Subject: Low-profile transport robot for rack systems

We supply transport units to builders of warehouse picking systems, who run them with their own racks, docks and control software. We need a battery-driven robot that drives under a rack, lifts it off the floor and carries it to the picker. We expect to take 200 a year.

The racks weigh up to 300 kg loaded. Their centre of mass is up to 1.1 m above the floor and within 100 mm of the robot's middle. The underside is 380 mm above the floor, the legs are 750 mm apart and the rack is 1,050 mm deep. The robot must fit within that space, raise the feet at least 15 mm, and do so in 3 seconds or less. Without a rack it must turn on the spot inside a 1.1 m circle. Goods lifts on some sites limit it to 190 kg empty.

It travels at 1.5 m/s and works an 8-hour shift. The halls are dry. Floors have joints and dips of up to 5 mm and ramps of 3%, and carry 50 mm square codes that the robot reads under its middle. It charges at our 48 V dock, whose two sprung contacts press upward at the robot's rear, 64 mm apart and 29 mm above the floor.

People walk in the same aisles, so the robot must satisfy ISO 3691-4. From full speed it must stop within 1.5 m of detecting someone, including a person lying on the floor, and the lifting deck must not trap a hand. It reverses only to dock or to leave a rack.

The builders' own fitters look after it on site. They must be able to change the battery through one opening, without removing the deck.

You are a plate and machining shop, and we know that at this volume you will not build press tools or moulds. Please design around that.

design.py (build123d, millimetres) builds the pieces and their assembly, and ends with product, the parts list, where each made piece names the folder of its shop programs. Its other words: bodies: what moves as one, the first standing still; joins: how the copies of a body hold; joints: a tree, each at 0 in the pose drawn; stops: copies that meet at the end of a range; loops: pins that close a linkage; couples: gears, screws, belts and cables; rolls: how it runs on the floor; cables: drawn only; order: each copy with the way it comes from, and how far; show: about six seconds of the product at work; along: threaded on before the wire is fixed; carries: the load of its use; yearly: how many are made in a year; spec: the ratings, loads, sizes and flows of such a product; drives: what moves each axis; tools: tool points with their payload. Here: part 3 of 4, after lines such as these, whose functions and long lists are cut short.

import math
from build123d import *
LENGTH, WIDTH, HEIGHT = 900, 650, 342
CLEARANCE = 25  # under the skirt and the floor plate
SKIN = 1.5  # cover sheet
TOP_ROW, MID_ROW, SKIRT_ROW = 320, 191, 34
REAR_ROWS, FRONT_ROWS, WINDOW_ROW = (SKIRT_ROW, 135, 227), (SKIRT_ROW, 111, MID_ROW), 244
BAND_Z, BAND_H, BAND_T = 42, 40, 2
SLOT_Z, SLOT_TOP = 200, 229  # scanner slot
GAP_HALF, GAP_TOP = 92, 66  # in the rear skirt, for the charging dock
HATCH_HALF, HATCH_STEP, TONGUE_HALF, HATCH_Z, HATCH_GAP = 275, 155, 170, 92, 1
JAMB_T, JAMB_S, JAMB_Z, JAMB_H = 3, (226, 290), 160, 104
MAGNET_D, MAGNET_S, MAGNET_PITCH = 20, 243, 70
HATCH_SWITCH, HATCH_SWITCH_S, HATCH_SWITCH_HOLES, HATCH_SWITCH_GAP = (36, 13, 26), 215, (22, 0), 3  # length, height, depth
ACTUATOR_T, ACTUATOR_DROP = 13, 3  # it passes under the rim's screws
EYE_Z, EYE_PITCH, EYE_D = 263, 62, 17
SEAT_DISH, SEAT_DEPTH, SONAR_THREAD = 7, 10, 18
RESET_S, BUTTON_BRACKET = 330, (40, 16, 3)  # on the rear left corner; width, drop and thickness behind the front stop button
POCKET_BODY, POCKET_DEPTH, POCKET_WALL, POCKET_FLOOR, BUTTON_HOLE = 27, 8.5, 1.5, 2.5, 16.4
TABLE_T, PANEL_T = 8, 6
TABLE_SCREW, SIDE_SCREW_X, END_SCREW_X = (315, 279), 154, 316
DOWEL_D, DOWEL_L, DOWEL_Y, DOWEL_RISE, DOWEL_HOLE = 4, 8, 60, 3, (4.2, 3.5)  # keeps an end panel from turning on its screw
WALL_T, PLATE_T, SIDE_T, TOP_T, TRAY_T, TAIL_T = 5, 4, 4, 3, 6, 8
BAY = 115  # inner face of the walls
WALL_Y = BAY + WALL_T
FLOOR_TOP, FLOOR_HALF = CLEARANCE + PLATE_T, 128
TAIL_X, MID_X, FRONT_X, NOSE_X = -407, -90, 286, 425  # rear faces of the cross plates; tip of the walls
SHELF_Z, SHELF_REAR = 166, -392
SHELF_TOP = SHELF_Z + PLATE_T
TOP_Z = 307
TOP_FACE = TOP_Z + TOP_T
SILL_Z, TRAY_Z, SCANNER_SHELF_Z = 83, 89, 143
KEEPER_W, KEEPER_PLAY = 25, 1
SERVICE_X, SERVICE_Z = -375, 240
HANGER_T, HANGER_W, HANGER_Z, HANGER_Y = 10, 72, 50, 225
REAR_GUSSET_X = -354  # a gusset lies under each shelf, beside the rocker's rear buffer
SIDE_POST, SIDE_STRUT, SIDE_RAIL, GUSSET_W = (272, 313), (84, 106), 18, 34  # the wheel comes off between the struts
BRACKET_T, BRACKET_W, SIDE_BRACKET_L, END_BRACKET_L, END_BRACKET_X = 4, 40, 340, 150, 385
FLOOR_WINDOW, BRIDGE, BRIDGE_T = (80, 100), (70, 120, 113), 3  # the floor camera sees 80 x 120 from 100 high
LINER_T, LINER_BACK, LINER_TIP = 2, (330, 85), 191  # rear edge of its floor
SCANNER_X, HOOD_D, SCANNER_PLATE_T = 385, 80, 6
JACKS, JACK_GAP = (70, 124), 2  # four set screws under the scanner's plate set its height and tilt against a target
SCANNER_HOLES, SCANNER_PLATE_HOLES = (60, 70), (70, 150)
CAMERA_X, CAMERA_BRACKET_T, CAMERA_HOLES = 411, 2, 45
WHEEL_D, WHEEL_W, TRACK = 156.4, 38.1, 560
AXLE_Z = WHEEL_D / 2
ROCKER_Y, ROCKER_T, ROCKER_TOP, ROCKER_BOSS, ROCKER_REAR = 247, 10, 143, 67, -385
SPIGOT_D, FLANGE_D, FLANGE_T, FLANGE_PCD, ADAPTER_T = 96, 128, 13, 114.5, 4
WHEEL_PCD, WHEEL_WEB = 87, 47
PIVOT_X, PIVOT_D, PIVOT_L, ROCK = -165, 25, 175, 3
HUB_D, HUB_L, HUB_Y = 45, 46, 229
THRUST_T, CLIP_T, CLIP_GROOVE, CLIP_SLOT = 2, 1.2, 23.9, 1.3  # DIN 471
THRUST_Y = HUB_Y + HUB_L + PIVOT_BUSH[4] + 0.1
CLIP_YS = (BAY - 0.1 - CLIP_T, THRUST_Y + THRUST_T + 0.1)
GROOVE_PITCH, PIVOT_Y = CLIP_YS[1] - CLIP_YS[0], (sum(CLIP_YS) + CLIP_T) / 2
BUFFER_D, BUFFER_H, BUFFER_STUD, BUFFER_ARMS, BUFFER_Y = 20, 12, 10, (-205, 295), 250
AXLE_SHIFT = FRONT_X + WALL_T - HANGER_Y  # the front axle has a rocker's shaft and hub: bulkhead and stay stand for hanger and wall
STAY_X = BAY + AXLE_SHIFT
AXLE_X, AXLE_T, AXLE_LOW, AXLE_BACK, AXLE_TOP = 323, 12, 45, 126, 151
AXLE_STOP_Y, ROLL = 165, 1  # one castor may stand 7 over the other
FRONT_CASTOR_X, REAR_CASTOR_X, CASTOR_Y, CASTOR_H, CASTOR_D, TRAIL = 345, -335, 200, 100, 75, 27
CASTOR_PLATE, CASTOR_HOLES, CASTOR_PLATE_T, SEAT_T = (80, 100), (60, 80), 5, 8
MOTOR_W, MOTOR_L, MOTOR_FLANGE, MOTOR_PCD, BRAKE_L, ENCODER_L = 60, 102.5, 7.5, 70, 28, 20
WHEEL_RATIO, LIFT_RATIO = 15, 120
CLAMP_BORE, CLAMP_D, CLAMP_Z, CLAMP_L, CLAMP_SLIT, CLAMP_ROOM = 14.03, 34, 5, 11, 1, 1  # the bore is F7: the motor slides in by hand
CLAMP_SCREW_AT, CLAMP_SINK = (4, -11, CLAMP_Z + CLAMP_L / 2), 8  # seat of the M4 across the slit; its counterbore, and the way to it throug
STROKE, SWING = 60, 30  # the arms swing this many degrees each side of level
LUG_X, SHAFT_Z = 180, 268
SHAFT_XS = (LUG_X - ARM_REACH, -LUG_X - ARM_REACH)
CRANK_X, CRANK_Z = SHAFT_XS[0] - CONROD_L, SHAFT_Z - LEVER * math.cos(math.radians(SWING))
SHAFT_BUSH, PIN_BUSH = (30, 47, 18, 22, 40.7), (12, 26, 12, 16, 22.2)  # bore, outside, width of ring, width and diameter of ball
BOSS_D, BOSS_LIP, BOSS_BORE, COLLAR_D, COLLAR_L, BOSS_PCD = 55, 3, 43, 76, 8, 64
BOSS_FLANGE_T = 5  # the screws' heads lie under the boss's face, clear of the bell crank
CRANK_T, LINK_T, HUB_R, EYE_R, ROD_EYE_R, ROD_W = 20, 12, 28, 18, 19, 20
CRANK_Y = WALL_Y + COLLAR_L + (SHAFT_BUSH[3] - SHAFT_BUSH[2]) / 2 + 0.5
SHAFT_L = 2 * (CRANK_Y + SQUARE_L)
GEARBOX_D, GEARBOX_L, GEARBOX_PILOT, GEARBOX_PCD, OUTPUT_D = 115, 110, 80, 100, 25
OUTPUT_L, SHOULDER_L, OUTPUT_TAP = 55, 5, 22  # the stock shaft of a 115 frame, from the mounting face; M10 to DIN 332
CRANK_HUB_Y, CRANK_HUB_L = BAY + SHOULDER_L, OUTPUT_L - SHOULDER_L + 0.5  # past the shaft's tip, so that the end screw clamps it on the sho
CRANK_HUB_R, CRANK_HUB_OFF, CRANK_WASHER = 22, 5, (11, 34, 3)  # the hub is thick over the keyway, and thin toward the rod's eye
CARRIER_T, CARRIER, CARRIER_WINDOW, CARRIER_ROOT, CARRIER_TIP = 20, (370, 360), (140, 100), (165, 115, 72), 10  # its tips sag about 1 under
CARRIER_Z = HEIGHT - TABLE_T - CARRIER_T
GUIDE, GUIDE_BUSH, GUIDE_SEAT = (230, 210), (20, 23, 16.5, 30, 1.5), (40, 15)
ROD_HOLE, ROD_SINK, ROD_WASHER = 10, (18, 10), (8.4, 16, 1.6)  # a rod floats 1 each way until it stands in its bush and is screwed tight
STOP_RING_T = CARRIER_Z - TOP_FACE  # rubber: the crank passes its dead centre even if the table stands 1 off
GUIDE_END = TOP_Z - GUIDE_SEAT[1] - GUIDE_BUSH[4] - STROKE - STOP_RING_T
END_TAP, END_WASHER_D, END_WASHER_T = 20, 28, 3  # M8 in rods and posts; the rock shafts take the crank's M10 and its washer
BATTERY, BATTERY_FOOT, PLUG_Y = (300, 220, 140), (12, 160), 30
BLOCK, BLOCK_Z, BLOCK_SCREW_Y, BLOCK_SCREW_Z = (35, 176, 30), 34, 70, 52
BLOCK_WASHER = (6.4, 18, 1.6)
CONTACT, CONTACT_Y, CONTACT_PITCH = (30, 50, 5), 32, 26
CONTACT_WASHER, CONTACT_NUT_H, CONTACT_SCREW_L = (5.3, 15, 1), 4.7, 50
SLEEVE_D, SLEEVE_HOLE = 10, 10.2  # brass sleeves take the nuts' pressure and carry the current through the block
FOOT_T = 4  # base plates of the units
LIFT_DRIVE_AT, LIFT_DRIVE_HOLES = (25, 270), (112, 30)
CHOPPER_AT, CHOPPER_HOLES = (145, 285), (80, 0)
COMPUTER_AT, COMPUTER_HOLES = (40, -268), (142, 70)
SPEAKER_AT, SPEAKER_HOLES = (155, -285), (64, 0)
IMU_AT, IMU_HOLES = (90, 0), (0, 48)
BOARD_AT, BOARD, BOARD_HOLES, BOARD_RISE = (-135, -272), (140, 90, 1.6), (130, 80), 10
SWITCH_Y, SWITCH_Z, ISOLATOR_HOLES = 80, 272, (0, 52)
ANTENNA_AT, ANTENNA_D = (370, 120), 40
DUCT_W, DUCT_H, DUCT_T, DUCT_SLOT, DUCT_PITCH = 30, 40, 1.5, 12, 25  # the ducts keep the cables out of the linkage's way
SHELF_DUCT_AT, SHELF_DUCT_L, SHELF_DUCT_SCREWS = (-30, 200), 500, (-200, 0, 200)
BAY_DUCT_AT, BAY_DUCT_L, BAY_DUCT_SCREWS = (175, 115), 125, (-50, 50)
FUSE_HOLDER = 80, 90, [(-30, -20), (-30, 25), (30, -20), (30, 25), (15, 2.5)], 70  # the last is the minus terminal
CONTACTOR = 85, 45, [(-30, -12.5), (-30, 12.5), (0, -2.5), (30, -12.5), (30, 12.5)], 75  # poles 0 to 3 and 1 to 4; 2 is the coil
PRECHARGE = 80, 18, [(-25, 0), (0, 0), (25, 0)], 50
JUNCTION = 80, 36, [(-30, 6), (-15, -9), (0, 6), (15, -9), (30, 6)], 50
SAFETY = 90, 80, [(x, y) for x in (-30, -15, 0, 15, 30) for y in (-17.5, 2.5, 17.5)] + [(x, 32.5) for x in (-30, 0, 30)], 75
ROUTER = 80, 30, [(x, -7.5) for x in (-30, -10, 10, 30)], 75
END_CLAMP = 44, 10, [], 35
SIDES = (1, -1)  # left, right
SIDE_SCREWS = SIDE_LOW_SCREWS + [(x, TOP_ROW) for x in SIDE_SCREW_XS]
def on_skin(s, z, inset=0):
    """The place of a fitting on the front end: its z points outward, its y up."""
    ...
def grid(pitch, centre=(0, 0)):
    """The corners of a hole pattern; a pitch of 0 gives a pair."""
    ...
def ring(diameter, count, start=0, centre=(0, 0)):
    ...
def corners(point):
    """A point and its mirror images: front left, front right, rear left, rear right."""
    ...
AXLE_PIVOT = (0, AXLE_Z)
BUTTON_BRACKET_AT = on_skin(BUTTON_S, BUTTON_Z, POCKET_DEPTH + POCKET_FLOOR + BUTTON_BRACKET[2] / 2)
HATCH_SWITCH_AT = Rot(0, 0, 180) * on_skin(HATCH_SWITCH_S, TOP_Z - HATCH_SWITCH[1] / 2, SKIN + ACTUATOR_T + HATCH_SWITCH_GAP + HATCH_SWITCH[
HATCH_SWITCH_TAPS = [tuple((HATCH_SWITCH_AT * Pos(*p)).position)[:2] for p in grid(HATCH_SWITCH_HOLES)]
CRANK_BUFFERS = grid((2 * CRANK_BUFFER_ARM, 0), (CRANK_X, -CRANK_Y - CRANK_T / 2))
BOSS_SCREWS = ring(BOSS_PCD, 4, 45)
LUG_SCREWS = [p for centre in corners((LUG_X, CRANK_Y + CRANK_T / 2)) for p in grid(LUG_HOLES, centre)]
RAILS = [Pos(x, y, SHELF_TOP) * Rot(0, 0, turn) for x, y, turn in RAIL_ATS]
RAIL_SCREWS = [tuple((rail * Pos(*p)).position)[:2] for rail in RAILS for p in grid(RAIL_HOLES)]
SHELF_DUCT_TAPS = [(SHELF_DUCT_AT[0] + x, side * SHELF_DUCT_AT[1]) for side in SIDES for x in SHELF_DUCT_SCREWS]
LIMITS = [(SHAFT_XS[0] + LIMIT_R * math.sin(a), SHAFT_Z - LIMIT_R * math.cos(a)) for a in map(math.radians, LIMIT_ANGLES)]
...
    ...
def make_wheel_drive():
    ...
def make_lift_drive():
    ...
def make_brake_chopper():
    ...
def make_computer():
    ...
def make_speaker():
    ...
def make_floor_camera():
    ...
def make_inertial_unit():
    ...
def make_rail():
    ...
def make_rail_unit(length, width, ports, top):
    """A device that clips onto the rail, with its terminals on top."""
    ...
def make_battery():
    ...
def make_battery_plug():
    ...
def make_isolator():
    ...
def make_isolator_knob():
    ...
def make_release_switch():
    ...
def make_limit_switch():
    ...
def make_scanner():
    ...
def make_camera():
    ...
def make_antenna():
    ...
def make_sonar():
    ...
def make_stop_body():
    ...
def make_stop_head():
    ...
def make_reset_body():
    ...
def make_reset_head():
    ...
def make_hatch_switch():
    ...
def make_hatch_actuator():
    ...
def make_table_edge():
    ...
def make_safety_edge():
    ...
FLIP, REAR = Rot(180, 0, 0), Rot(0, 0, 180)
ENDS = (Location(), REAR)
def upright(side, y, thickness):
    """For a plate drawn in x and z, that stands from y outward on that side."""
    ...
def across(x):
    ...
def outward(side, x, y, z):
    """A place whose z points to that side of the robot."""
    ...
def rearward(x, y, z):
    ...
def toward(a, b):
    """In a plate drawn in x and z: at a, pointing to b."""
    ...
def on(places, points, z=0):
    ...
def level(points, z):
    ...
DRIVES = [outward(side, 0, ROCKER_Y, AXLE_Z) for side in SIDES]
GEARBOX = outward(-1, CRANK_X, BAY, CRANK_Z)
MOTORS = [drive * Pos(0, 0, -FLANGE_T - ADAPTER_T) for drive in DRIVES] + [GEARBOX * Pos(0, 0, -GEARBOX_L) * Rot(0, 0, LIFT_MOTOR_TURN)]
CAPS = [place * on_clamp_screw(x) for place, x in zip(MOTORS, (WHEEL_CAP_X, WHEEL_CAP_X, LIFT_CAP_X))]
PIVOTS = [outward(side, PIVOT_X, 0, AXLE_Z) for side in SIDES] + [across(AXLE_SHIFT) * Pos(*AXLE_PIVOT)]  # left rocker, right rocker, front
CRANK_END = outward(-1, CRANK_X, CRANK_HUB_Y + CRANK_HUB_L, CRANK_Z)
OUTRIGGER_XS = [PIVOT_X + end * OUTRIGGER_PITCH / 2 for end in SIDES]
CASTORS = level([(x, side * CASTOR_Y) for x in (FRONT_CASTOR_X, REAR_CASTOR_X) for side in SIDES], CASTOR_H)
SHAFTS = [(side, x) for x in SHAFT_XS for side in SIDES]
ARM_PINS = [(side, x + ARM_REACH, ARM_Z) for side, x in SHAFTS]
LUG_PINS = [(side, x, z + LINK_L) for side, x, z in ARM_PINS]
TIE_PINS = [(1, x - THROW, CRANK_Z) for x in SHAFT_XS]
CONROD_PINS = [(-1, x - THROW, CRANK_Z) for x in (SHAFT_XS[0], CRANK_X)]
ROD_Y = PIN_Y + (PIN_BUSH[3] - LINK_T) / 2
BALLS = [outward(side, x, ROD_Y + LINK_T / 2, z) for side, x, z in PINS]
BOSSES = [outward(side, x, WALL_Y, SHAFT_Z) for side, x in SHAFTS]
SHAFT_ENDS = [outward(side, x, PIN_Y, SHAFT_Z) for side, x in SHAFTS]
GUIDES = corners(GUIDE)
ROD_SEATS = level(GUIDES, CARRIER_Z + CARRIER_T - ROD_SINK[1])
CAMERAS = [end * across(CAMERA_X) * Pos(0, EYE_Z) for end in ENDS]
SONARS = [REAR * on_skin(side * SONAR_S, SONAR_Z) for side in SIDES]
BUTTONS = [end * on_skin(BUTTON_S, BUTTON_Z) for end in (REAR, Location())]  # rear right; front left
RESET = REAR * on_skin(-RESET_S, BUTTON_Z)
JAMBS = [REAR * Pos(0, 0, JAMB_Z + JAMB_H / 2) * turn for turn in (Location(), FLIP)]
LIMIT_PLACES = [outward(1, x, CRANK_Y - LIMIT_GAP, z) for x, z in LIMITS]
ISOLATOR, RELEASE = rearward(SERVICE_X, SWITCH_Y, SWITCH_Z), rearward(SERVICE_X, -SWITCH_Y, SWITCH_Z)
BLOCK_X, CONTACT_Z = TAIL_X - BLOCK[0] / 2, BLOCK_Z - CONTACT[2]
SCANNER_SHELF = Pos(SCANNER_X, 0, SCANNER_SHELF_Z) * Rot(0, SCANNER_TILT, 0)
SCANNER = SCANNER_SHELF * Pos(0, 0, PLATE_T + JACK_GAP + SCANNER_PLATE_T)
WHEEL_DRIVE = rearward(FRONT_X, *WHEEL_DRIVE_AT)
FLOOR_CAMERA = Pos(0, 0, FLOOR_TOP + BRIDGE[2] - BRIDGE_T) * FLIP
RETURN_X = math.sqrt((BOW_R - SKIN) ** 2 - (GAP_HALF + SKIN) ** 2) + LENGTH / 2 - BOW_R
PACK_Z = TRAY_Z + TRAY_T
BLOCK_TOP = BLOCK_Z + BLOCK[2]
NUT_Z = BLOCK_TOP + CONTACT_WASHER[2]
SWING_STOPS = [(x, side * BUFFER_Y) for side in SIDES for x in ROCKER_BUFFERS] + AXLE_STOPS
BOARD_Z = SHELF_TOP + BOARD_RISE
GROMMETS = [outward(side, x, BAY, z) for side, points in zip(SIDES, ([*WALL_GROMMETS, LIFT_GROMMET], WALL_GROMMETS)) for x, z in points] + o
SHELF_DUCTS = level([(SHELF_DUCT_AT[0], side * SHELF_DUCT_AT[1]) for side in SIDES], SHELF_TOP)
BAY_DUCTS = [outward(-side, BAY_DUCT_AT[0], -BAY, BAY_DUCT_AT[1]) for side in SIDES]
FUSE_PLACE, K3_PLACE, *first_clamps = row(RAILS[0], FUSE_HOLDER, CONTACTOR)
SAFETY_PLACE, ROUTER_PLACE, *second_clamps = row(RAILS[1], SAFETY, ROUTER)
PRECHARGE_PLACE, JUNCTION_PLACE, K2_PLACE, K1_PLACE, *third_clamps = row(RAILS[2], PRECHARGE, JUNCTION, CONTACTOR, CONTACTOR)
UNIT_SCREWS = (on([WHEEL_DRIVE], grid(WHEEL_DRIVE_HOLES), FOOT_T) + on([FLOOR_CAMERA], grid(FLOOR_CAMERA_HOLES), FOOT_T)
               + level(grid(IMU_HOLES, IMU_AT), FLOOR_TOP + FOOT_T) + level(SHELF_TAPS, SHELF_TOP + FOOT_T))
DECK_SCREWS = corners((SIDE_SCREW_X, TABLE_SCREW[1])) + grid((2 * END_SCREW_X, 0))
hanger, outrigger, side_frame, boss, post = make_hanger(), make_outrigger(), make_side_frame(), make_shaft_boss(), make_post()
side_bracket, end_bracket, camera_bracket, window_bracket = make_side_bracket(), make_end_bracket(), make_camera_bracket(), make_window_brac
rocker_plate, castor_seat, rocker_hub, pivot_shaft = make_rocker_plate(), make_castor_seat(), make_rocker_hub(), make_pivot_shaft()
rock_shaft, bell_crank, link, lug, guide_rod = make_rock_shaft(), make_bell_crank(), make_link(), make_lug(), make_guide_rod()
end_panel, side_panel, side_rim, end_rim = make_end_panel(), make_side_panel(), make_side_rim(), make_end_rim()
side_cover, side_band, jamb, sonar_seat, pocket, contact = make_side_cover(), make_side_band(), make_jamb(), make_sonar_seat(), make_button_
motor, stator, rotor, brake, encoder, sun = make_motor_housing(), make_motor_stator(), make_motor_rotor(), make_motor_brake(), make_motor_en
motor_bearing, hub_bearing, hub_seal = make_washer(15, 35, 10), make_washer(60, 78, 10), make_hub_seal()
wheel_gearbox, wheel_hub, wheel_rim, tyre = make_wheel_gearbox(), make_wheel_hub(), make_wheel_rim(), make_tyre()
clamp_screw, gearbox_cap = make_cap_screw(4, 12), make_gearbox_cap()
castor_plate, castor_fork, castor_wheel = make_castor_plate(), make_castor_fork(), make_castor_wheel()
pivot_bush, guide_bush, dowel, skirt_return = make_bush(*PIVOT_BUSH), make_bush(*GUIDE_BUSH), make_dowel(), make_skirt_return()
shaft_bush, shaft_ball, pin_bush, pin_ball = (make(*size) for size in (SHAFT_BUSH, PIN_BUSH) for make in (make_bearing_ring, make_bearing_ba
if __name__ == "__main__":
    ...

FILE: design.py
    thrust_washer, end_washer, rod_washer, circlip = make_washer(PIVOT_D + 0.2, 35, THRUST_T), make_washer(9, END_WASHER_D, END_WASHER_T), make_washer(*ROD_WASHER), make_circlip()
    buffer, grommet, magnet, rail, camera, antenna, limit_switch = make_buffer(), make_grommet(), make_magnet(), make_rail(), make_camera(), make_antenna(), make_limit_switch()
    sonar, stop_body, stop_head, set_screw = make_sonar(), make_stop_body(), make_stop_head(), make_set_screw()
    contactor, end_clamp, shelf_duct, bay_duct = make_rail_unit(*CONTACTOR), make_rail_unit(*END_CLAMP), make_duct(SHELF_DUCT_L, SHELF_DUCT_SCREWS), make_duct(BAY_DUCT_L, BAY_DUCT_SCREWS)
    limit_nut, sonar_nut, stop_nut, contact_nut = make_nut(12, 17, 4), make_nut(SONAR_THREAD, 24, 4), make_nut(16, 19, 4), make_nut(5, 8, CONTACT_NUT_H)
    block_washer, contact_washer, stop_ring, buffer_nut = make_washer(*BLOCK_WASHER), make_washer(*CONTACT_WASHER), make_washer(GUIDE_BUSH[0], END_WASHER_D, STOP_RING_T), make_nut(6, 10, 5.2)
    gusset, cross_rib, guide_seat, sleeve = make_gusset(), make_cross_rib(), make_guide_seat(), make_washer(CONTACT_WASHER[0], SLEEVE_D, BLOCK[2])
    liner_post, board_post, crank_washer = make_standoff(4, 7, SLOT_Z - SHELF_TOP), make_standoff(3, 5.5, BOARD_RISE), make_washer(*CRANK_WASHER)

    m3x6, m4x6, m4x8, m4x10, m4x12, m4x16, m6x10, m8x16, m10x20 = (make_button_screw(*size) for size in ((3, 6), (4, 6), (4, 8), (4, 10), (4, 12), (4, 16), (6, 10), (8, 16), (10, 20)))
    m5x16, m5x25, m6x25, m6x45, m8x25, m12x35 = (make_cap_screw(*size) for size in ((5, 16), (5, 25), (6, 25), (6, 45), (8, 25), (12, 35)))
    sunk4x10, sunk5x12, sunk5x50, sunk6x20, sunk8x30 = (make_sunk_screw(*size) for size in ((4, 10), (5, 12), (5, CONTACT_SCREW_L), (6, 20), (8, 30)))

    assembly = Compound(children=[
        Pos(0, 0, CLEARANCE) * make_floor_plate(),  # Floor plate-1
        upright(1, BAY, WALL_T) * make_left_wall(),  # Left wall-1
        upright(-1, BAY, WALL_T) * make_right_wall(),  # Right wall-1
        across(MID_X) * make_mid_bulkhead(),  # Mid bulkhead-1
        across(FRONT_X) * make_front_bulkhead(),  # Front bulkhead-1
        across(TAIL_X) * make_tail_plate(),  # Tail plate-1
        across(SERVICE_X) * make_service_panel(),  # Service panel-1
        *[across(x - PLATE_T / 2) * cross_rib for x in OUTRIGGER_XS],  # Cross rib
        across(STAY_X) * make_axle_stay(),  # Axle stay-1
        Pos(0, 0, SILL_Z) * make_sill(),  # Sill-1
        Pos(0, 0, PACK_Z + BATTERY[2] + KEEPER_PLAY) * make_battery_keeper(),  # Battery keeper-1
        Pos(0, 0, TRAY_Z) * make_battery_tray(),  # Battery tray-1
        SCANNER_SHELF * Pos(-SCANNER_X, 0) * make_scanner_shelf(),  # Scanner shelf-1
        FLOOR_CAMERA * Pos(0, 0, -BRIDGE_T) * make_camera_bridge(),  # Camera bridge-1
        Pos(0, 0, SHELF_Z) * make_left_shelf(),  # Left shelf-1
        Pos(0, 0, SHELF_Z) * make_right_shelf(),  # Right shelf-1
        *[upright(side, HANGER_Y - HANGER_T, HANGER_T) * hanger for side in SIDES],  # Hanger
        *[Plane((x - side * PLATE_T / 2, side * WALL_Y, 0), (0, side, 0), (side, 0, 0)).location * outrigger for side in SIDES for x in OUTRIGGER_XS],  # Outrigger
        *[upright(side, WIDTH / 2 - SKIN - SIDE_T, SIDE_T) * side_frame for side in SIDES],  # Side frame
        *[Plane((end * sum(SIDE_STRUT) / 2 + side * PLATE_T / 2, side * (WIDTH / 2 - SKIN - SIDE_T), 0), (0, -side, 0), (-side, 0, 0)).location * gusset for side in SIDES for end in SIDES],  # Gusset
        *[Plane((REAR_GUSSET_X + side * PLATE_T / 2, side * (WALL_Y + SHELF_Z), SHELF_Z), (0, 0, -1), (-side, 0, 0)).location * gusset for side in SIDES],  # Gusset
        *[place * boss for place in BOSSES],  # Shaft boss
        *[place * Pos(0, 0, COLLAR_L - SHAFT_BUSH[2] / 2) * shaft_bush for place in BOSSES],  # Shaft bush
        *[place * Pos(0, 0, COLLAR_L - SHAFT_BUSH[2] / 2) * shaft_ball for place in BOSSES],  # Shaft ball
        *[place * m4x10 for place in on(BOSSES, BOSS_SCREWS, BOSS_FLANGE_T)],  # Boss screw
        *[place * grommet for place in GROMMETS],  # Grommet
        *[place * shelf_duct for place in SHELF_DUCTS],  # Shelf duct
        *[place * bay_duct for place in BAY_DUCTS],  # Bay duct
        *[place * m4x6 for place in level(SHELF_DUCT_TAPS, SHELF_TOP + DUCT_T) + on(BAY_DUCTS, [(x, 0) for x in BAY_DUCT_SCREWS], DUCT_T)],  # Duct screw
        *[place * post for place in level(POST_PLACES, SHELF_TOP)],  # Post
        *[place * m8x16 for place in [p * FLIP for p in level(POST_PLACES, SHELF_Z)] + level(POST_PLACES, TOP_FACE)],  # Post screw
        *[place * buffer for place in [p * FLIP for p in level(SWING_STOPS, SHELF_Z)] + level(CRANK_BUFFERS, SHELF_TOP)],  # Buffer
        *[place * buffer_nut for place in level(SWING_STOPS, SHELF_TOP) + [p * FLIP for p in level(CRANK_BUFFERS, SHELF_Z)]],  # Buffer nut
        # rockers, front axle and drive wheels
        *[place * Pos(0, 0, PIVOT_Y) * pivot_shaft for place in PIVOTS],  # Pivot shaft
        *[place * Pos(0, 0, THRUST_Y) * thrust_washer for place in PIVOTS],  # Thrust washer
        *[place * Pos(0, 0, y) * circlip for place in PIVOTS for y in CLIP_YS],  # Circlip
        *[upright(side, ROCKER_Y, ROCKER_T) * rocker_plate for side in SIDES],  # Rocker plate
        across(AXLE_X) * make_front_axle(),  # Front axle-1
        *[place * turn * castor_seat for place, turn in zip(CASTORS, ENDS * 2)],  # Castor seat
        *[place * Pos(0, 0, HUB_Y) * rocker_hub for place in PIVOTS],  # Rocker hub
        *[place * Pos(0, 0, HUB_Y) * end * pivot_bush for place in PIVOTS for end in (FLIP, Pos(0, 0, HUB_L))],  # Pivot bush
        *[place * wheel_gearbox for place in DRIVES],  # Wheel gearbox
        *[place * Pos(0, 0, z) * hub_bearing for place in DRIVES for z in (20, 32)],  # Hub bearing
        *[place * Pos(0, 0, 14.5) * hub_seal for place in DRIVES],  # Hub seal
        *[place * wheel_hub for place in DRIVES],  # Wheel hub
        *[place * sun for place in MOTORS[:2]],  # Wheel sun shaft
        *[place * FLIP * m6x25 for place in on(DRIVES, ring(FLANGE_PCD, 4), -FLANGE_T)],  # Flange screw
        *[place * wheel_rim for place in DRIVES],  # Wheel rim
        *[outward(side, 0, TRACK / 2, AXLE_Z) * tyre for side in SIDES],  # Tyre
        *[place * m5x25 for place in on(DRIVES, ring(WHEEL_PCD, 6), (TRACK + WHEEL_W) / 2 - ROCKER_Y)],  # Wheel screw
        *[place * motor for place in MOTORS],  # Motor housing
        *[place * stator for place in MOTORS],  # Motor stator
        *[place * rotor for place in MOTORS],  # Motor rotor
        *[place * Pos(0, 0, z) * motor_bearing for place in MOTORS for z in (-12, -98)],  # Motor bearing
        *[place * Pos(0, 0, -MOTOR_L) * brake for place in MOTORS],  # Motor brake
        *[place * Pos(0, 0, -MOTOR_L - BRAKE_L) * encoder for place in MOTORS],  # Motor encoder
        *[place * FLIP * m5x16 for place in on(MOTORS, ring(MOTOR_PCD, 4, 45), -MOTOR_FLANGE)],  # Motor screw
        *[place * on_clamp_screw(CLAMP_SCREW_AT[0]) * clamp_screw for place in MOTORS[:2]],  # Wheel clamp screw
        *[place * gearbox_cap for place in CAPS],  # Gearbox cap
        *[place * castor_plate for place in CASTORS],  # Castor plate
        *[place * castor_fork for place in CASTORS],  # Castor fork
        *[place * outward(side, -TRAIL, 0, CASTOR_D / 2 - CASTOR_H) * castor_wheel for place in CASTORS for side in SIDES],  # Castor wheel
        *[place * FLIP * m8x16 for place in on(CASTORS, grid(CASTOR_HOLES), -CASTOR_PLATE_T)],  # Castor screw
        # lift
        GEARBOX * make_lift_gearbox(),  # Lift gearbox-1
        GEARBOX * make_lift_output(),  # Lift output shaft-1
        MOTORS[2] * make_sun_shaft(),  # Lift sun shaft-1
        MOTORS[2] * on_clamp_screw(CLAMP_SCREW_AT[0]) * clamp_screw,  # Lift clamp screw-1
        *[outward(-1, x, WALL_Y, z) * m8x16 for x, z in GEARBOX_SCREWS],  # Gearbox screw
        outward(-1, CRANK_X, CRANK_HUB_Y, CRANK_Z) * make_crank(),  # Crank-1
        *[place * crank_washer for place in [CRANK_END, *SHAFT_ENDS]],  # Crank washer
        *[place * Pos(0, 0, CRANK_WASHER[2]) * m10x20 for place in [CRANK_END, *SHAFT_ENDS]],  # Crank screw
        *[outward(1, x, -SHAFT_L / 2, SHAFT_Z) * Rot(0, 0, SWING) * rock_shaft for x in SHAFT_XS],  # Rock shaft
        *[upright(side, CRANK_Y, CRANK_T) * Pos(x, SHAFT_Z) * Rot(0, 0, -SWING) * bell_crank for side, x in SHAFTS],  # Bell crank
        *[place * FLIP * end_washer for place in level(GUIDES, GUIDE_END)],  # End washer
        *[place * FLIP * Pos(0, 0, END_WASHER_T) * m8x16 for place in level(GUIDES, GUIDE_END)],  # End screw
        *[upright(a[0], ROD_Y, LINK_T) * toward(a[1:], b[1:]) * link for a, b in zip(ARM_PINS, LUG_PINS)],  # Link
        upright(1, ROD_Y, LINK_T) * toward(*[p[1:] for p in TIE_PINS]) * make_tie_rod(),  # Tie rod-1
        upright(-1, ROD_Y, LINK_T) * toward(*[p[1:] for p in CONROD_PINS[::-1]]) * make_connecting_rod(),  # Connecting rod-1
        *[place * pin_bush for place in BALLS],  # Pin bush
        *[place * pin_ball for place in BALLS],  # Pin ball
        *[place * Pos(0, 0, PIN_BUSH[3] / 2) * m12x35 for place in BALLS],  # Pin screw
        *[place * limit_switch for place in LIMIT_PLACES],  # Limit switch
        *[outward(1, x, y, z) * limit_nut for y in (BAY - 4, WALL_Y) for x, z in LIMITS],  # Limit switch nut
        Pos(0, 0, CARRIER_Z) * make_carrier(),  # Carrier-1
        *[upright(side, CRANK_Y, CRANK_T) * Pos(x, z) * lug for side, x, z in LUG_PINS],  # Lug
        *[place * sunk8x30 for place in level(LUG_SCREWS, CARRIER_Z + CARRIER_T)],  # Lug screw
        *[place * guide_rod for place in level(GUIDES, GUIDE_END)],  # Guide rod
        *[place * stop_ring for place in level(GUIDES, GUIDE_END) + level(GUIDES, TOP_FACE)],  # Stop ring
        *[place * rod_washer for place in ROD_SEATS],  # Rod washer
        *[place * Pos(0, 0, ROD_WASHER[2]) * m8x25 for place in ROD_SEATS],  # Rod screw
        Pos(0, 0, HEIGHT - TABLE_T) * make_table(),  # Table-1
        Pos(0, 0, HEIGHT - TABLE_T) * make_table_edge(),  # Table edge-1
        *[place * sunk6x20 for place in level(corners(TABLE_SCREW), HEIGHT)],  # Table screw
        # top plate, rim and infill
        Pos(0, 0, TOP_Z) * make_top_plate(),  # Top plate-1
        *[Pos(0, side * TABLE_SCREW[1], HEIGHT - PANEL_T) * FLIP * side_bracket for side in SIDES],  # Side bracket
        *[end * Pos(x, 0, HEIGHT - PANEL_T) * Rot(0, 0, 90) * FLIP * end_bracket for end in ENDS for x in (END_SCREW_X, END_BRACKET_X)],  # End bracket
        *[end * Plane((CAMERA_X, 0, TOP_Z), (0, 1, 0), (-1, 0, 0)).location * camera_bracket for end in ENDS],  # Camera bracket
        BUTTON_BRACKET_AT * Pos(0, 0, -BUTTON_BRACKET[2] / 2) * make_button_bracket(),  # Button bracket-1
        HATCH_SWITCH_AT * make_hatch_switch(),  # Hatch switch-1
        *[place * FLIP * m4x16 for place in level(HATCH_SWITCH_TAPS, TOP_Z - HATCH_SWITCH[1])],  # Hatch switch screw
        *[place * guide_seat for place in level(GUIDES, TOP_Z - GUIDE_SEAT[1])],  # Guide seat
        *[place * FLIP * guide_bush for place in level(GUIDES, TOP_Z - GUIDE_SEAT[1])],  # Guide bush
        *[end * Pos(END_SCREW_X, DOWEL_Y, HEIGHT - PANEL_T + DOWEL_RISE - DOWEL_L) * dowel for end in ENDS],  # Panel dowel
        *[end * end_rim for end in ENDS],  # End rim
        *[end * Pos(0, WIDTH / 2) * side_rim for end in ENDS],  # Side rim
        *[place * FLIP * m4x8 for place in level(RIM_SCREW_PLACES, TOP_Z)],  # Rim screw
        *[end * Pos(0, 0, HEIGHT - PANEL_T) * end_panel for end in ENDS],  # End panel
        *[end * Pos(0, 0, HEIGHT - PANEL_T) * side_panel for end in ENDS],  # Side panel
        *[place * sunk4x10 for place in level(DECK_SCREWS, HEIGHT)],  # Panel screw
        # covers
        *[upright(side, WIDTH / 2 - SKIN, SKIN) * side_cover for side in SIDES],  # Side cover
        *[outward(side, 0, WIDTH / 2, BAND_Z + BAND_H / 2) * side_band for side in SIDES],  # Side band
        *[outward(side, x, WIDTH / 2, z) * m4x8 for side in SIDES for x, z in SIDE_SCREWS],  # Side screw
        REAR * make_rear_cover(),  # Rear cover-1
        *[upright(side, GAP_HALF, SKIN) * Pos(-RETURN_X, CLEARANCE) * skirt_return for side in SIDES],  # Skirt return
        REAR * make_rear_band(),  # Rear band-1
        *[REAR * place * m4x8 for place in end_screws((*REAR_ROWS, TOP_ROW))],  # Rear screw
        *[place * jamb for place in JAMBS],  # Jamb
        *[place * on_skin(MAGNET_S, side * MAGNET_PITCH / 2, SKIN + JAMB_T + 0.08) * magnet for place in JAMBS for side in SIDES],  # Magnet
        REAR * make_hatch(),  # Hatch-1
        REAR * on_skin(0, EYE_Z) * make_bezel(),  # Bezel-1
        REAR * on_skin(0, HATCH_Z) * make_finger_cup(),  # Finger cup-1
        REAR * on_skin(HATCH_SWITCH_S, TOP_Z - HATCH_SWITCH[1] / 2 - ACTUATOR_DROP) * make_hatch_actuator(),  # Hatch actuator-1
        *[place * sonar_seat for place in SONARS],  # Sonar seat
        *[place * Pos(0, 0, -SEAT_DISH) * sonar for place in SONARS],  # Ultrasonic sensor
        *[place * Pos(0, 0, -SEAT_DEPTH) * FLIP * sonar_nut for place in SONARS],  # Sensor nut
        *[place * pocket for place in [*BUTTONS, RESET]],  # Button pocket
        *[place * Pos(0, 0, -POCKET_DEPTH) * stop_body for place in BUTTONS],  # Stop button body
        *[place * Pos(0, 0, -POCKET_DEPTH) * stop_head for place in BUTTONS],  # Stop button head
        *[place * Pos(0, 0, -POCKET_DEPTH - POCKET_FLOOR - t) * FLIP * stop_nut for place, t in zip(BUTTONS, (0, BUTTON_BRACKET[2]))],  # Stop button nut
        RESET * Pos(0, 0, -POCKET_DEPTH) * make_reset_body(),  # Reset button body-1
        RESET * Pos(0, 0, -POCKET_DEPTH) * make_reset_head(),  # Reset button head-1
        RESET * Pos(0, 0, -POCKET_DEPTH - POCKET_FLOOR) * FLIP * stop_nut,  # Reset button nut-1
        Location() * make_front_cover(),  # Front cover-1
        Location() * make_front_band(),  # Front band-1
        Location() * make_safety_edge(),  # Safety edge-1
        Location() * make_front_window(),  # Front window-1
        *[place * m4x8 for place in end_screws((*FRONT_ROWS, WINDOW_ROW, TOP_ROW))],  # Front screw
        # scanner and cameras
        SCANNER * FLIP * make_scanner_plate(),  # Scanner plate-1
        SCANNER * make_scanner(),  # Laser scanner-1
        *[place * FLIP * sunk5x12 for place in on([SCANNER], grid(SCANNER_HOLES), -SCANNER_PLATE_T)],  # Scanner screw
        *[place * m4x12 for place in on([SCANNER], grid(SCANNER_PLATE_HOLES))],  # Scanner plate screw
        *[place * set_screw for place in on([SCANNER], grid(JACKS))],  # Set screw
        *[place * liner_post for place in level(LINER_POST_PLACES, SHELF_TOP)],  # Liner standoff
        Pos(0, 0, SLOT_Z) * make_liner_floor(),  # Liner floor-1
        Pos(0, 0, SLOT_Z + LINER_T) * make_liner_wall(),  # Liner wall-1
        Pos(0, 0, SLOT_TOP) * make_liner_roof(),  # Liner roof-1
        *[upright(side, WIDTH / 2 - SKIN - SIDE_T, SIDE_T) * window_bracket for side in SIDES],  # Window bracket
        *[place * m4x8 for place in level(LINER_POST_PLACES, SLOT_Z + LINER_T)],  # Liner screw
        *[place * antenna for place in level(corners(ANTENNA_AT)[:2], SLOT_TOP + LINER_T)],  # Antenna
        *[place * camera for place in CAMERAS],  # Stereo camera
        *[place * FLIP * m4x8 for place in on(CAMERAS, grid((CAMERA_HOLES, 0)), -CAMERA_BRACKET_T)],  # Camera screw
        # supply and controls
        Pos(MID_X - BATTERY[0] / 2, 0, PACK_Z) * make_battery(),  # Battery-1
        Pos(MID_X - BATTERY[0], PLUG_Y, PACK_Z + BATTERY[2] / 2) * make_battery_plug(),  # Battery plug-1
        *[place * m6x10 for place in level(BATTERY_SCREWS, PACK_Z + 3)],  # Battery screw
        Pos(BLOCK_X, 0, BLOCK_Z) * make_charge_block(),  # Charge block-1
        *[rearward(TAIL_X - BLOCK[0], y, z) * block_washer for y, z in BLOCK_SCREWS],  # Block washer
        *[rearward(TAIL_X - BLOCK[0] - BLOCK_WASHER[2], y, z) * m6x45 for y, z in BLOCK_SCREWS],  # Block screw
        *[Pos(BLOCK_X, side * CONTACT_Y, BLOCK_Z) * FLIP * contact for side in SIDES],  # Charge contact
        *[place * sleeve for place in on([Pos(BLOCK_X, 0)], CONTACT_SCREWS, BLOCK_Z)],  # Contact sleeve
        *[place * FLIP * sunk5x50 for place in on([Pos(BLOCK_X, 0)], CONTACT_SCREWS, CONTACT_Z)],  # Contact screw
        *[place * contact_washer for place in on([Pos(BLOCK_X, 0)], CONTACT_SCREWS, BLOCK_TOP)],  # Contact washer
        *[place * contact_nut for z in (NUT_Z, NUT_Z + CONTACT_NUT_H) for place in on([Pos(BLOCK_X, 0)], CONTACT_SCREWS, z)],  # Contact nut
        ISOLATOR * make_isolator(),  # Isolator-1
        ISOLATOR * make_isolator_knob(),  # Isolator knob-1
        *[place * m4x8 for place in on([ISOLATOR], grid(ISOLATOR_HOLES), FOOT_T)],  # Isolator screw
        RELEASE * make_release_switch(),  # Brake release switch-1
        RELEASE * Pos(0, 0, -PLATE_T) * FLIP * make_nut(22, 27, 4),  # Release switch nut-1
        *[place * rail for place in RAILS],  # Rail
        *[place * m4x6 for place in level(RAIL_SCREWS, SHELF_TOP + 1)],  # Rail screw
        *[place * end_clamp for place in first_clamps + second_clamps + third_clamps],  # End clamp
        FUSE_PLACE * make_rail_unit(*FUSE_HOLDER),  # Fuse holder-1
        *[place * contactor for place in (K1_PLACE, K2_PLACE, K3_PLACE)],  # Contactor
        PRECHARGE_PLACE * make_rail_unit(*PRECHARGE),  # Precharge relay-1
        JUNCTION_PLACE * make_rail_unit(*JUNCTION),  # Distribution block-1
        SAFETY_PLACE * make_rail_unit(*SAFETY),  # Safety controller-1
        ROUTER_PLACE * make_rail_unit(*ROUTER),  # Router-1
        WHEEL_DRIVE * make_wheel_drive(),  # Wheel drive-1
        FLOOR_CAMERA * make_floor_camera(),  # Floor camera-1
        Pos(*IMU_AT, FLOOR_TOP) * make_inertial_unit(),  # Inertial unit-1
        Pos(*LIFT_DRIVE_AT, SHELF_TOP) * make_lift_drive(),  # Lift drive-1
        Pos(*CHOPPER_AT, SHELF_TOP) * make_brake_chopper(),  # Brake chopper-1
        Pos(*COMPUTER_AT, SHELF_TOP) * make_computer(),  # Computer-1
        Pos(*SPEAKER_AT, SHELF_TOP) * make_speaker(),  # Speaker-1
        *[place * m4x8 for place in UNIT_SCREWS],  # Unit screw
        *[place * board_post for place in level(grid(BOARD_HOLES, BOARD_AT), SHELF_TOP)],  # Board standoff
        Pos(*BOARD_AT, BOARD_Z) * make_power_board(),  # Power board-1
        *[place * m3x6 for place in level(grid(BOARD_HOLES, BOARD_AT), BOARD_Z + BOARD[2])],  # Board screw
    ])


# ---------------------------------------------------------------- Product
YELLOW, FRAME_GREY, DECK_BLACK, LINER_BLACK = "#f2b200 paint", "dark grey paint", "#2b2c2e paint", "black paint"
S235, S355, DC01, C45 = "mild steel S235", "structural steel S355", "steel DC01", "steel C45"

MOTOR = "brushless servo motor 48 V 400 W 3000 rpm, 60 mm frame, IP54, with Hall sensors, 24 V spring brake 2 N m and two encoders, the first multi-turn absolute"
WHEEL_GEARBOX = f"in-wheel planetary gearbox {WHEEL_RATIO}:1, 70 N m, with sealed hub bearings"
LIFT_GEARBOX = f"planetary gearbox {LIFT_RATIO}:1, three stages, 115 mm frame, 210 N m, 4 kN across its keyed shaft 25 x 55 with an M10 end thread"
WHEEL = "drive wheel 156.4 x 38.1, polyurethane cast on an aluminium rim"
CASTOR = "twin-wheel swivel castor 75, polyurethane, plate 100 x 80 x 5, 250 kg"
PACK = "LiFePO4 battery pack 48 V 30 Ah, 15 cells, with BMS protection on CAN, thermistor, 80 A fuse, keyed plug and a socket for a hand charger"
STOP = "emergency stop button 16 mm, 22 mm head, latching, twist release, 2 NC, 24 V, IEC 60947-5-5"
RESET_BUTTON = "panel push button 16 mm, momentary, flush, 3 A, lit 24 V"
SHAFT_BEARING = "spherical plain bearing GE30-UK, 30 x 47 x 22, PTFE-lined"
PIN_BEARING = "spherical plain bearing GE12-PW, 12 x 26 x 16, PTFE-lined"
ISOLATOR_SWITCH = "battery isolator switch, 2-pole, 48 V 100 A"
CLAMP_THREAD = {"male": False, "d": 4, "pitch": 0.7, "from": [-CLAMP_SLIT / 2, *CLAMP_SCREW_AT[1:]], "to": [-math.sqrt((CLAMP_D / 2) ** 2 - CLAMP_SCREW_AT[1] ** 2), *CLAMP_SCREW_AT[1:]]}
UP, DOWN, AHEAD, BEHIND = [0, 0, 1], [0, 0, -1], [1, 0, 0], [-1, 0, 0]


def made(finish, material, *names):
    return {name: {"folder": name.lower().replace(" ", "_"), "material": material, "finish": finish} for name in names}


def bought(name, material, finish, grams, *threads):
    return {"bought": name, "material": material, "finish": finish, "grams": grams} | ({"threads": list(threads)} if threads else {})


def standard(name, finish, *names):
    return {n: {"bought": name, "finish": finish} for n in names}


def thread(male, d, pitch, start, end, at=(0, 0)):
    return {"male": male, "d": d, "pitch": pitch, "from": [*at, start], "to": [*at, end]}


def copies(name, first, last=None):
    return [f"{name}-{k}" for k in range(first, (last or first) + 1)]


def share(name, count, k):
    """The k-th set of so many copies."""
    return copies(name, count * (k - 1) + 1, count * k)


def pinned(first, last=None):
    """Balls of the rods' eyes, and the screws that clamp them to a crank or lug."""
    return copies("Pin ball", first, last) + copies("Pin screw", first, last)


def motor_case(k):
    return [f"Motor {part}-{k}" for part in ("housing", "stator", "brake", "encoder")] + share("Motor bearing", 2, k)


def gearbox_case(k):
    return [f"Wheel gearbox-{k}", f"Hub seal-{k}", *share("Hub bearing", 2, k)]


def castor_mount(k):
    return [f"Castor seat-{k}", f"Castor plate-{k}", *share("Castor screw", 4, k)]


def push(name, place, travel):
    return {"name": name, "type": "slide", "on": "frame", "moves": name, "at": list(place.position), "axis": normal(place, -1), "range": [0, travel]}


def hinge(name, base, moves, at, axis, **more):
    return {"name": name, "type": "hinge", "on": base, "moves": moves, "at": list(at), "axis": list(axis), **more}


def put(names, way=None, travel=0, **more):
    return {"put": [names] if isinstance(names, str) else names} | ({"from": list(way), "travel": travel} if way else {}) | more


def group(name, *steps):
    return {"group": name, "steps": list(steps)}


def normal(place, sense=1):
    return [round(sense * v, 4) for v in place.z_axis.direction]


pieces = {
    **made(FRAME_GREY, S235, "Floor plate", "Left wall", "Right wall", "Mid bulkhead", "Front bulkhead", "Tail plate", "Service panel", "Battery tray", "Scanner shelf", "Left shelf", "Right shelf",
           "Cross rib", "Sill", "Battery keeper", "Gusset", "Guide seat", "Hanger", "Outrigger", "Axle stay", "Side frame", "Top plate", "Side bracket", "End bracket", "Camera bracket", "Camera bridge", "Button bracket"),
    **made(FRAME_GREY, S355, "Rocker plate", "Front axle", "Castor seat", "Rocker hub"),
    **made("zinc steel", S355, "Bell crank", "Crank", "Link", "Tie rod", "Connecting rod", "Lug"),
    **made("zinc steel", "free-cutting steel 11SMnPb30", "Post", "Shaft boss"),
    **made("ground steel", C45, "Pivot shaft", "Rock shaft"),
    **made("ground steel", "hardened shaft steel", "Guide rod"),
    **made(DECK_BLACK, "aluminium 6061-T6", "Table", "End panel", "Side panel"),
    **made("aluminium", "aluminium 6061-T6", "Scanner plate", "Carrier"),
    **made(YELLOW, "aluminium 6063-T6", "End rim", "Side rim"),
    **made(YELLOW, DC01, "Side cover", "Rear cover", "Front cover", "Hatch", "Jamb", "Skirt return"),
    **made(LINER_BLACK, DC01, "Liner floor", "Liner wall", "Liner roof"),
    **made(LINER_BLACK, S235, "Window bracket"),
    **made("#101114 plastic", "PC", "Front window"),
    **made("black rubber", "rubber EPDM", "Side band", "Rear band", "Front band"),
    **made(YELLOW, "PA12", "Bezel", "Finger cup", "Sonar seat"),
    **made("#2a0c0c paint", "PA12", "Button pocket"),
    **made("black plastic", "phenolic laminate", "Charge block"),
    **made("copper", "copper", "Charge contact"),
    **made("green", "FR4", "Power board"),
    "Motor housing": bought(MOTOR, "aluminium", "black paint", 330),
    "Motor stator": bought(MOTOR, "steel", "copper", 560),
    "Motor rotor": bought(MOTOR, "steel", "bright steel", 480),
    "Motor bearing": bought(MOTOR, "bearing steel", "bright steel", 45),
    "Motor brake": bought(MOTOR, "steel", "zinc steel", 380),
    "Motor encoder": bought(MOTOR, "PA6", "black plastic", 60),
    "Wheel gearbox": bought(WHEEL_GEARBOX, "aluminium", "aluminium", 1150, *[thread(False, 5, 0.8, -FLANGE_T - ADAPTER_T, -5, p) for p in ring(MOTOR_PCD, 4, 45)]),
    "Wheel hub": bought(WHEEL_GEARBOX, "steel", "bright steel", 950, *[thread(False, 5, 0.8, WHEEL_WEB, WHEEL_WEB - 23, p) for p in ring(WHEEL_PCD, 6)]),
    "Wheel sun shaft": bought(WHEEL_GEARBOX, "steel", "bright steel", 95, CLAMP_THREAD),
    "Wheel clamp screw": bought(WHEEL_GEARBOX, "steel", "blackened steel", 2, thread(True, 4, 0.7, 0, -12)),
    "Hub bearing": bought(WHEEL_GEARBOX, "bearing steel", "bright steel", 105),
    "Hub seal": bought(WHEEL_GEARBOX, "rubber NBR", "black rubber", 15),
    "Wheel rim": bought(WHEEL, "aluminium", "aluminium", 700),
    "Tyre": bought(WHEEL, "polyurethane", "dark grey rubber", 250),
    "Lift gearbox": bought(LIFT_GEARBOX, "steel", "black paint", 4300, *[thread(False, 5, 0.8, -GEARBOX_L, 12 - GEARBOX_L, p) for p in ring(MOTOR_PCD, 4, 45)],
                           *[thread(False, 8, 1.25, 0, -16, p) for p in ring(GEARBOX_PCD, 4)]),
    "Lift output shaft": bought(LIFT_GEARBOX, "steel", "bright steel", 2050, thread(False, 10, 1.5, OUTPUT_L, OUTPUT_L - OUTPUT_TAP)),
    "Lift sun shaft": bought(LIFT_GEARBOX, "steel", "bright steel", 95, CLAMP_THREAD),
    "Lift clamp screw": bought(LIFT_GEARBOX, "steel", "blackened steel", 2, thread(True, 4, 0.7, 0, -12)),
    "Gearbox cap": bought("rubber cap for an 8 mm hole, head 10 x 1.5", "rubber NBR", "black rubber", 0.5),
    "Castor plate": bought(CASTOR, "steel", "zinc steel", 440),
    "Castor fork": bought(CASTOR, "steel", "zinc steel", 380),
    "Castor wheel": bought(CASTOR, "polyurethane", "grey rubber", 150),
    "Pivot bush": bought("flanged sintered bush 25 x 32 x 20, flange 39 x 3.5", "sintered bronze SINT-A50, oil-soaked", "bronze", 50),
    "Shaft bush": bought(SHAFT_BEARING, "bearing steel", "ground steel", 80),
    "Shaft ball": bought(SHAFT_BEARING, "bearing steel", "chrome", 80),
    "Pin bush": bought(PIN_BEARING, "brass", "brass", 18),
    "Pin ball": bought(PIN_BEARING, "bearing steel", "ground steel", 25),
    "Guide bush": bought("flanged plain bush 20 x 23 x 16.5, flange 30, plastic", "filled pa6 with solid lubricant", "dark grey plastic", 3),
    "Thrust washer": bought("support washer DIN 988 25 x 35 x 2", "spring steel", "bright steel", 7),
    "Circlip": bought("shaft circlip DIN 471 25 x 1.2, groove 23.9 x 1.3", "spring steel", "blackened steel", 2),
    "End washer": bought("extra large washer ISO 7094 M8, 9 x 28 x 3", "steel", "zinc steel", 13),
    "Crank washer": bought("extra large washer ISO 7094 M10, 11 x 34 x 3", "steel", "zinc steel", 19),
    "Stop ring": bought("rubber bump washer 20 x 28 x 4", "rubber NR", "black rubber", 2),
    "Contact washer": bought("large washer ISO7093 M5, 15 x 1, brass", "brass", "brass", 1),
    "Contact sleeve": bought("round spacer M5 x 30, bore 5.3, outside 10, brass", "brass", "brass", 14),
    "Block washer": bought("large or penny washer ISO7093 M6, 18 x 1.6, zinc steel", "steel", "zinc steel", 3),
    "Buffer": bought("rubber buffer 20 x 12, one stud M6 x 10", "rubber NR", "black rubber", 10, thread(True, 6, 1, 0, -BUFFER_STUD)),
    "Grommet": bought("rubber grommet for a 40 mm hole, 40 x 32, 5 mm panel", "rubber", "black rubber", 6),
    "Shelf duct": bought("slotted wiring duct 30 x 40, 500 long", "PVC", "light grey plastic", 85),
    "Bay duct": bought("slotted wiring duct 30 x 40, 125 long", "PVC", "light grey plastic", 21),
    "Liner standoff": bought("hexagon standoff M4 x 30, male-female, 7 across flats, brass", "brass", "brass", 10, thread(True, 4, 0.7, 0, -6), thread(False, 4, 0.7, 30, 20.4)),
    "Board standoff": bought("hexagon standoff M3 x 10, male-female, 5.5 across flats, brass", "brass", "brass", 2, thread(True, 3, 0.5, 0, -6), thread(False, 3, 0.5, 10, 2.8)),
    "Battery": bought(PACK, "steel", "blue paint", 16000),
    "Battery plug": bought(PACK, "PC", "grey plastic", 60),
    "Isolator": bought(ISOLATOR_SWITCH, "PA6", "black plastic", 140),
    "Isolator knob": bought(ISOLATOR_SWITCH, "PA6", "red plastic", 12),
    "Brake release switch": bought("panel key switch 22 mm, 2 positions (off, brake release), two channels, 24 V", "zinc", "chrome", 55, thread(True, 22, 1, 0, -16)),
    "Release switch nut": bought("panel nut M22 x 1", "brass", "nickel", 8, thread(False, 22, 1, 0, 4)),
    "Rail": bought("top-hat rail EN 60715 35 x 7.5, 170 long", "steel", "zinc steel", 59),
    "End clamp": bought("end clamp for a top-hat rail, 10 wide", "PA6", "grey plastic", 9),
    "Fuse holder": bought("rail fuse holder with slow fuses 50 A, 40 A and 6 A and a minus terminal, 80 V DC, 90 wide", "PA6", "light grey plastic", 330),
    "Contactor": bought("rail contactor, 2-pole, 48 V DC 63 A, 24 V 4 W coil with diode, mirror contact, 45 wide", "PA6", "light grey plastic", 380),
    "Precharge relay": bought("rail precharge relay 60 V DC with a 22 ohm resistor, 24 V coil, 18 wide", "PA6", "light grey plastic", 80),
    "Distribution block": bought("rail distribution block, 2-pole, 80 A, 36 wide", "PA6", "light grey plastic", 110),
    "Brake chopper": bought("brake chopper for a 48 V bus, on at 57 V, with a 3.3 ohm resistor for 1 kJ a stop", "aluminium", "aluminium", 260),
    "Safety controller": bought("safety controller 24 V 5 W, two-channel inputs, speed monitoring, timed outputs, 80 wide", "PC", "yellow plastic", 470),
    "Router": bought("industrial wireless router 24 V 6 W", "aluminium", "dark grey paint", 240),
    "Antenna": bought("self-adhesive puck antenna 2.4 and 5 GHz", "ABS", "black plastic", 30),
    "Wheel drive": bought("dual brushless motor controller 60 V, 2 x 30 A, CAN, 24 V logic supply, safe torque off, brake outputs", "aluminium", "dark grey paint", 750),
    "Lift drive": bought("brushless motor controller 60 V 30 A, CAN, 24 V logic supply, safe torque off, brake output", "aluminium", "dark grey paint", 330),
    "Computer": bought("fanless computer 12 V 25 W with CAN and digital inputs", "aluminium", "aluminium", 950),
    "Speaker": bought("boxed loudspeaker 8 ohm 3 W with buzzer", "ABS", "black plastic", 70),
    "Floor camera": bought("floor code camera 5 V 2 W with ring light, working distance 100", "aluminium", "black paint", 110),
    "Inertial unit": bought("inertial sensor module 5 V 0.3 W", "aluminium", "orange paint", 35),
    "Laser scanner": bought("safety laser scanner 24 V 4 W, 275 degrees, 3 m protective field", "aluminium", "black plastic", 670, *[thread(False, 5, 0.8, 0, 9, p) for p in grid(SCANNER_HOLES)]),
    "Stereo camera": bought("stereo depth camera 5 V 2 W, base 62", "aluminium", "black plastic", 90, *[thread(False, 4, 0.7, 0, 9, p) for p in grid((CAMERA_HOLES, 0))]),
    "Ultrasonic sensor": bought("ultrasonic sensor M18, 12 V 0.5 W", "PBT", "#e6dcd8 plastic", 18, thread(True, SONAR_THREAD, 1, 0, -10)),
    "Sensor nut": bought("panel nut M18 x 1", "PA6", "black plastic", 2, thread(False, SONAR_THREAD, 1, 0, 4)),
    "Limit switch": bought("inductive proximity sensor M12, 24 V, range 4 mm", "brass", "nickel", 25, thread(True, 12, 1, 0, -35)),
    "Limit switch nut": bought("panel nut M12 x 1", "brass", "nickel", 4, thread(False, 12, 1, 0, 4)),
    "Stop button body": bought(STOP, "PA6", "black plastic", 10, thread(True, 16, 1, 0, -10)),
    "Stop button head": bought(STOP, "PA6", "#c8302e plastic", 5),
    **dict.fromkeys(("Stop button nut", "Reset button nut"), bought("panel nut M16 x 1", "PA6", "grey plastic", 2, thread(False, 16, 1, 0, 4))),
    "Reset button body": bought(RESET_BUTTON, "stainless steel 304", "stainless steel", 14, thread(True, 16, 1, 0, -15)),
    "Reset button head": bought(RESET_BUTTON, "stainless steel 304", "stainless steel", 2),
    "Hatch switch": bought("coded magnetic safety switch 36 x 26 x 13, two channels, 24 V, on within 5 mm", "PBT", "red plastic", 30),
    "Hatch actuator": bought("coded actuator 36 x 13 x 13 for a magnetic safety switch, self-adhesive", "PBT", "red plastic", 15),
    "Table edge": bought("pressure-sensitive safety edge 10 x 22, 24 V, self-adhesive, sold mitred to a frame", "rubber EPDM", "black rubber", 450),
    "Safety edge": bought("pressure-sensitive safety edge 42 x 7, 24 V, self-adhesive", "rubber EPDM", "black rubber", 230),
    **standard("MAGNET 20x3", "nickel", "Magnet"),
    **standard("ISO7380 M3x6", "zinc steel", "Board screw"),
    **standard("ISO7380 M4x6", "zinc steel", "Rail screw", "Duct screw"),
    **standard("ISO7380 M4x8", "stainless steel", "Side screw", "Rear screw", "Front screw", "Rim screw", "Liner screw", "Camera screw", "Isolator screw", "Unit screw"),
    **standard("ISO7380 M4x10", "zinc steel", "Boss screw"),
    **standard("ISO7380 M6x10", "zinc steel", "Battery screw"),
    **standard("ISO7380 M8x16", "zinc steel", "Post screw", "Gearbox screw", "End screw", "Castor screw"),
    **standard("ISO7380 M10x20", "zinc steel", "Crank screw"),
    **standard("ISO7380 M4x12", "stainless steel", "Scanner plate screw"),
    **standard("ISO7380 M4x16", "stainless steel", "Hatch switch screw"),
    **standard("ISO4762 M5x16", "zinc steel", "Motor screw"),
    **standard("ISO4762 M5x25", "zinc steel", "Wheel screw"),
    **standard("ISO4762 M6x25", "zinc steel", "Flange screw"),
    **standard("ISO4762 M6x45", "zinc steel", "Block screw"),
    **standard("ISO4762 M8x25", "zinc steel", "Rod screw"),
    **standard("ISO4762 M12x35", "blackened steel", "Pin screw"),
    **standard("ISO10642 M4x10", "blackened steel", "Panel screw"),
    **standard("ISO10642 M5x12", "blackened steel", "Scanner screw"),
    **standard("ISO10642 M5x50", "brass", "Contact screw"),
    **standard("ISO10642 M6x20", "blackened steel", "Table screw"),
    **standard("ISO10642 M8x30", "zinc steel", "Lug screw"),
    **standard("ISO7089 M8", "zinc steel", "Rod washer"),
    **standard("ISO2338 4x8", "bright steel", "Panel dowel"),
    **standard("ISO4026 M6x8", "blackened steel", "Set screw"),
    **standard("ISO4032 M5", "brass", "Contact nut"),  # a lead's ring terminal lies between two; it is drawn as the cable's end
    **standard("ISO4032 M6", "zinc steel", "Buffer nut"),
}

NAMED_SIDES = ((1, "left", 1), (2, "right", -1))  # copy, name, sign of y
CORNER_NAMES = ("front left", "front right", "rear left", "rear right")
CROSS_PLATES = ["Mid bulkhead-1", "Front bulkhead-1", "Tail plate-1", "Service panel-1", "Battery tray-1", "Scanner shelf-1", "Cross rib-1", "Cross rib-2", "Axle stay-1", "Sill-1", "Battery keeper-1"]
RAIL_UNITS = (["Fuse holder-1", "Contactor-3"], ["Safety controller-1", "Router-1"], ["Precharge relay-1", "Distribution block-1", "Contactor-2", "Contactor-1"])
Y = (0, 1, 0)
pin_at = lambda pin: (pin[1], pin[0] * (ROD_Y + LINK_T / 2), pin[2])

bodies = {
    "frame": ["Floor plate-1"],
    "table": ["Table-1", "Table edge-1", "Carrier-1", *copies("Table screw", 1, 4), *copies("Lug", 1, 4), *copies("Lug screw", 1, 8), *copies("Guide rod", 1, 4), *copies("Rod washer", 1, 4), *copies("Rod screw", 1, 4),
              *copies("Stop ring", 1, 4), *copies("End washer", 1, 4), *copies("End screw", 1, 4), *pinned(5, 8)],
    "crank": ["Lift output shaft-1", "Crank-1", "Crank washer-1", "Crank screw-1", *pinned(12)],
    "lift rotor": ["Motor rotor-3", "Lift sun shaft-1", "Lift clamp screw-1"],
    "connecting rod": ["Connecting rod-1", *copies("Pin bush", 11, 12)],
    "tie rod": ["Tie rod-1", *copies("Pin bush", 9, 10)],
    "front axle": ["Front axle-1", "Rocker hub-3", *share("Pivot bush", 2, 3), *castor_mount(1), *castor_mount(2)],
    "isolator knob": ["Isolator knob-1"],
    "rear stop button": ["Stop button head-1"],
    "front stop button": ["Stop button head-2"],
    "reset button": ["Reset button head-1"],
}
joints = [
    hinge("lift crank", "frame", "crank", (CRANK_X, -CRANK_Y, CRANK_Z), Y, range=[0, 180]),
    hinge("lift rotor", "frame", "lift rotor", MOTORS[2].position, Y),
    {"name": "lift", "type": "slide", "on": "frame", "moves": "table", "at": [*GUIDE, TOP_Z], "axis": UP, "range": [0, STROKE]},
    hinge("connecting rod", "crank", "connecting rod", pin_at(CONROD_PINS[1]), Y),
    hinge("isolator", "frame", "isolator knob", ISOLATOR.position, BEHIND, range=[0, 90]),
    hinge("front axle", "frame", "front axle", (AXLE_SHIFT + HUB_Y + HUB_L / 2, *AXLE_PIVOT), AHEAD, range=[-ROLL, ROLL], holds_by="load"),
    push("rear stop button", BUTTONS[0], 4),
    push("front stop button", BUTTONS[1], 4),
    push("reset button", RESET, 2.5),
]
loops = [
    {"between": ["connecting rod", "front rock shaft"], "at": pin_at(CONROD_PINS[0]), "axis": Y},
    {"between": ["tie rod", "rear rock shaft"], "at": pin_at(TIE_PINS[1]), "axis": Y},
]
couples = [{"follows": "lift rotor", "drive": "lift crank", "ratio": LIFT_RATIO, "between": ["Lift sun shaft-1", "Lift output shaft-1"], "unit": True}]
# Each motor gives 1.27 N m, and three times that for seconds. The gearboxes pass 90% (wheels) and 88% (lift); the lift's current is limited to its gearbox's rating.
drives = [{"joint": "lift crank", "by": ["Motor stator-3", "Motor rotor-3"], "rated": 134, "peak": 210, "speed": 90, "brake": True}]
stops = [{"joint": "lift", "at": 0, "between": ["Carrier-1", "Stop ring-5"]}, {"joint": "lift", "at": STROKE, "between": ["Stop ring-1", "Guide bush-1"]}]
stops += [{"joint": "front axle", "at": at, "between": ["Front axle-1", stop]} for at, stop in zip((ROLL, -ROLL), share("Buffer", 2, 3))]
rolling = []

# Welds are MIG fillets; those on the rear cover and the liner are TIG stitches.
# On a castor seat, the fillet on the side of the near screw holes is a stitch of 40 between them; the holes are tapped after welding.
# All screws and nuts of the lift, the rockers, the drives, the castors and the scanner are set with medium thread locker.
joins = [
    *[[plate, f"{side} wall-1", "weld"] for plate in ["Floor plate-1", *CROSS_PLATES] for side in ("Left", "Right")],
    *[[plate, "Floor plate-1", "weld"] for plate in ("Mid bulkhead-1", "Front bulkhead-1", "Tail plate-1", "Cross rib-1", "Cross rib-2", "Axle stay-1", "Camera bridge-1")],
    *[[f"{bush}-{k}", f"{seat}-{k}", "press"] for bush, seat in (("Shaft bush", "Shaft boss"), ("Guide bush", "Guide seat")) for k in range(1, 5)],
    *[[f"Grommet-{k}", plate, "snap"] for k, plate in enumerate(["Left wall-1"] * 5 + ["Right wall-1"] * 4 + ["Front bulkhead-1"], 1)],
    *[[name, "Top plate-1", "weld"] for name in copies("Side bracket", 1, 2) + copies("End bracket", 1, 4) + copies("Camera bracket", 1, 2) + copies("Guide seat", 1, 4) + ["Button bracket-1"]],
    *[[f"Panel dowel-{k}", f"End bracket-{2 * k - 1}", "press"] for k in (1, 2)],
    # Each gearbox is sold with its clamp screw (ISO 4762 M4x12, 12.9) slack in the hub. Once the motor is screwed on, it is drawn to 4.5 N m through the side, and the cap goes in.
    *[[name, f"Motor rotor-{k}", "clamp"] for k, name in enumerate([*copies("Wheel sun shaft", 1, 2), "Lift sun shaft-1"], 1)],
    *[[f"Gearbox cap-{k}", name, "press"] for k, name in enumerate([*copies("Wheel gearbox", 1, 2), "Lift gearbox-1"], 1)],
    *[[name, "Front axle-1", "weld"] for name in ["Rocker hub-3", *copies("Castor seat", 1, 2)]],
    *[[bush, f"Rocker hub-{k}", "press"] for k in (1, 2, 3) for bush in share("Pivot bush", 2, k)],
    *[[clip, f"Pivot shaft-{k}", "snap"] for k in (1, 2, 3) for clip in share("Circlip", 2, k)],
    ["Sill-1", "Tail plate-1", "weld"],
    ["Battery keeper-1", "Mid bulkhead-1", "weld"],
    *[[name, "Liner roof-1", "weld"] for name in ["Liner wall-1", *copies("Window bracket", 1, 2)]],
    ["Liner wall-1", "Liner floor-1", "weld"],
    *[[f"Pin bush-{k}", name, "press"] for k, name in enumerate(copies("Link", 1, 4) * 2 + ["Tie rod-1"] * 2 + ["Connecting rod-1"] * 2, 1)],
    *[[name, f"Rail-{k}", "snap"] for k, units in enumerate(RAIL_UNITS, 1) for name in units + share("End clamp", 2, k)],
    *[[name, "Rear cover-1", "glue"] for name in ["Rear band-1", *copies("Sonar seat", 1, 2), "Button pocket-1", "Button pocket-3"]],
    ["Button pocket-2", "Front window-1", "glue"],
    *[[name, "Hatch-1", "glue"] for name in ("Bezel-1", "Finger cup-1", "Hatch actuator-1")],
    *[["Hatch-1", name, "magnet"] for name in copies("Magnet", 1, 4)],
    ["Front band-1", "Front cover-1", "glue"],
    ["Safety edge-1", "Front band-1", "glue"],
    ["Table edge-1", "Table-1", "glue"],
]
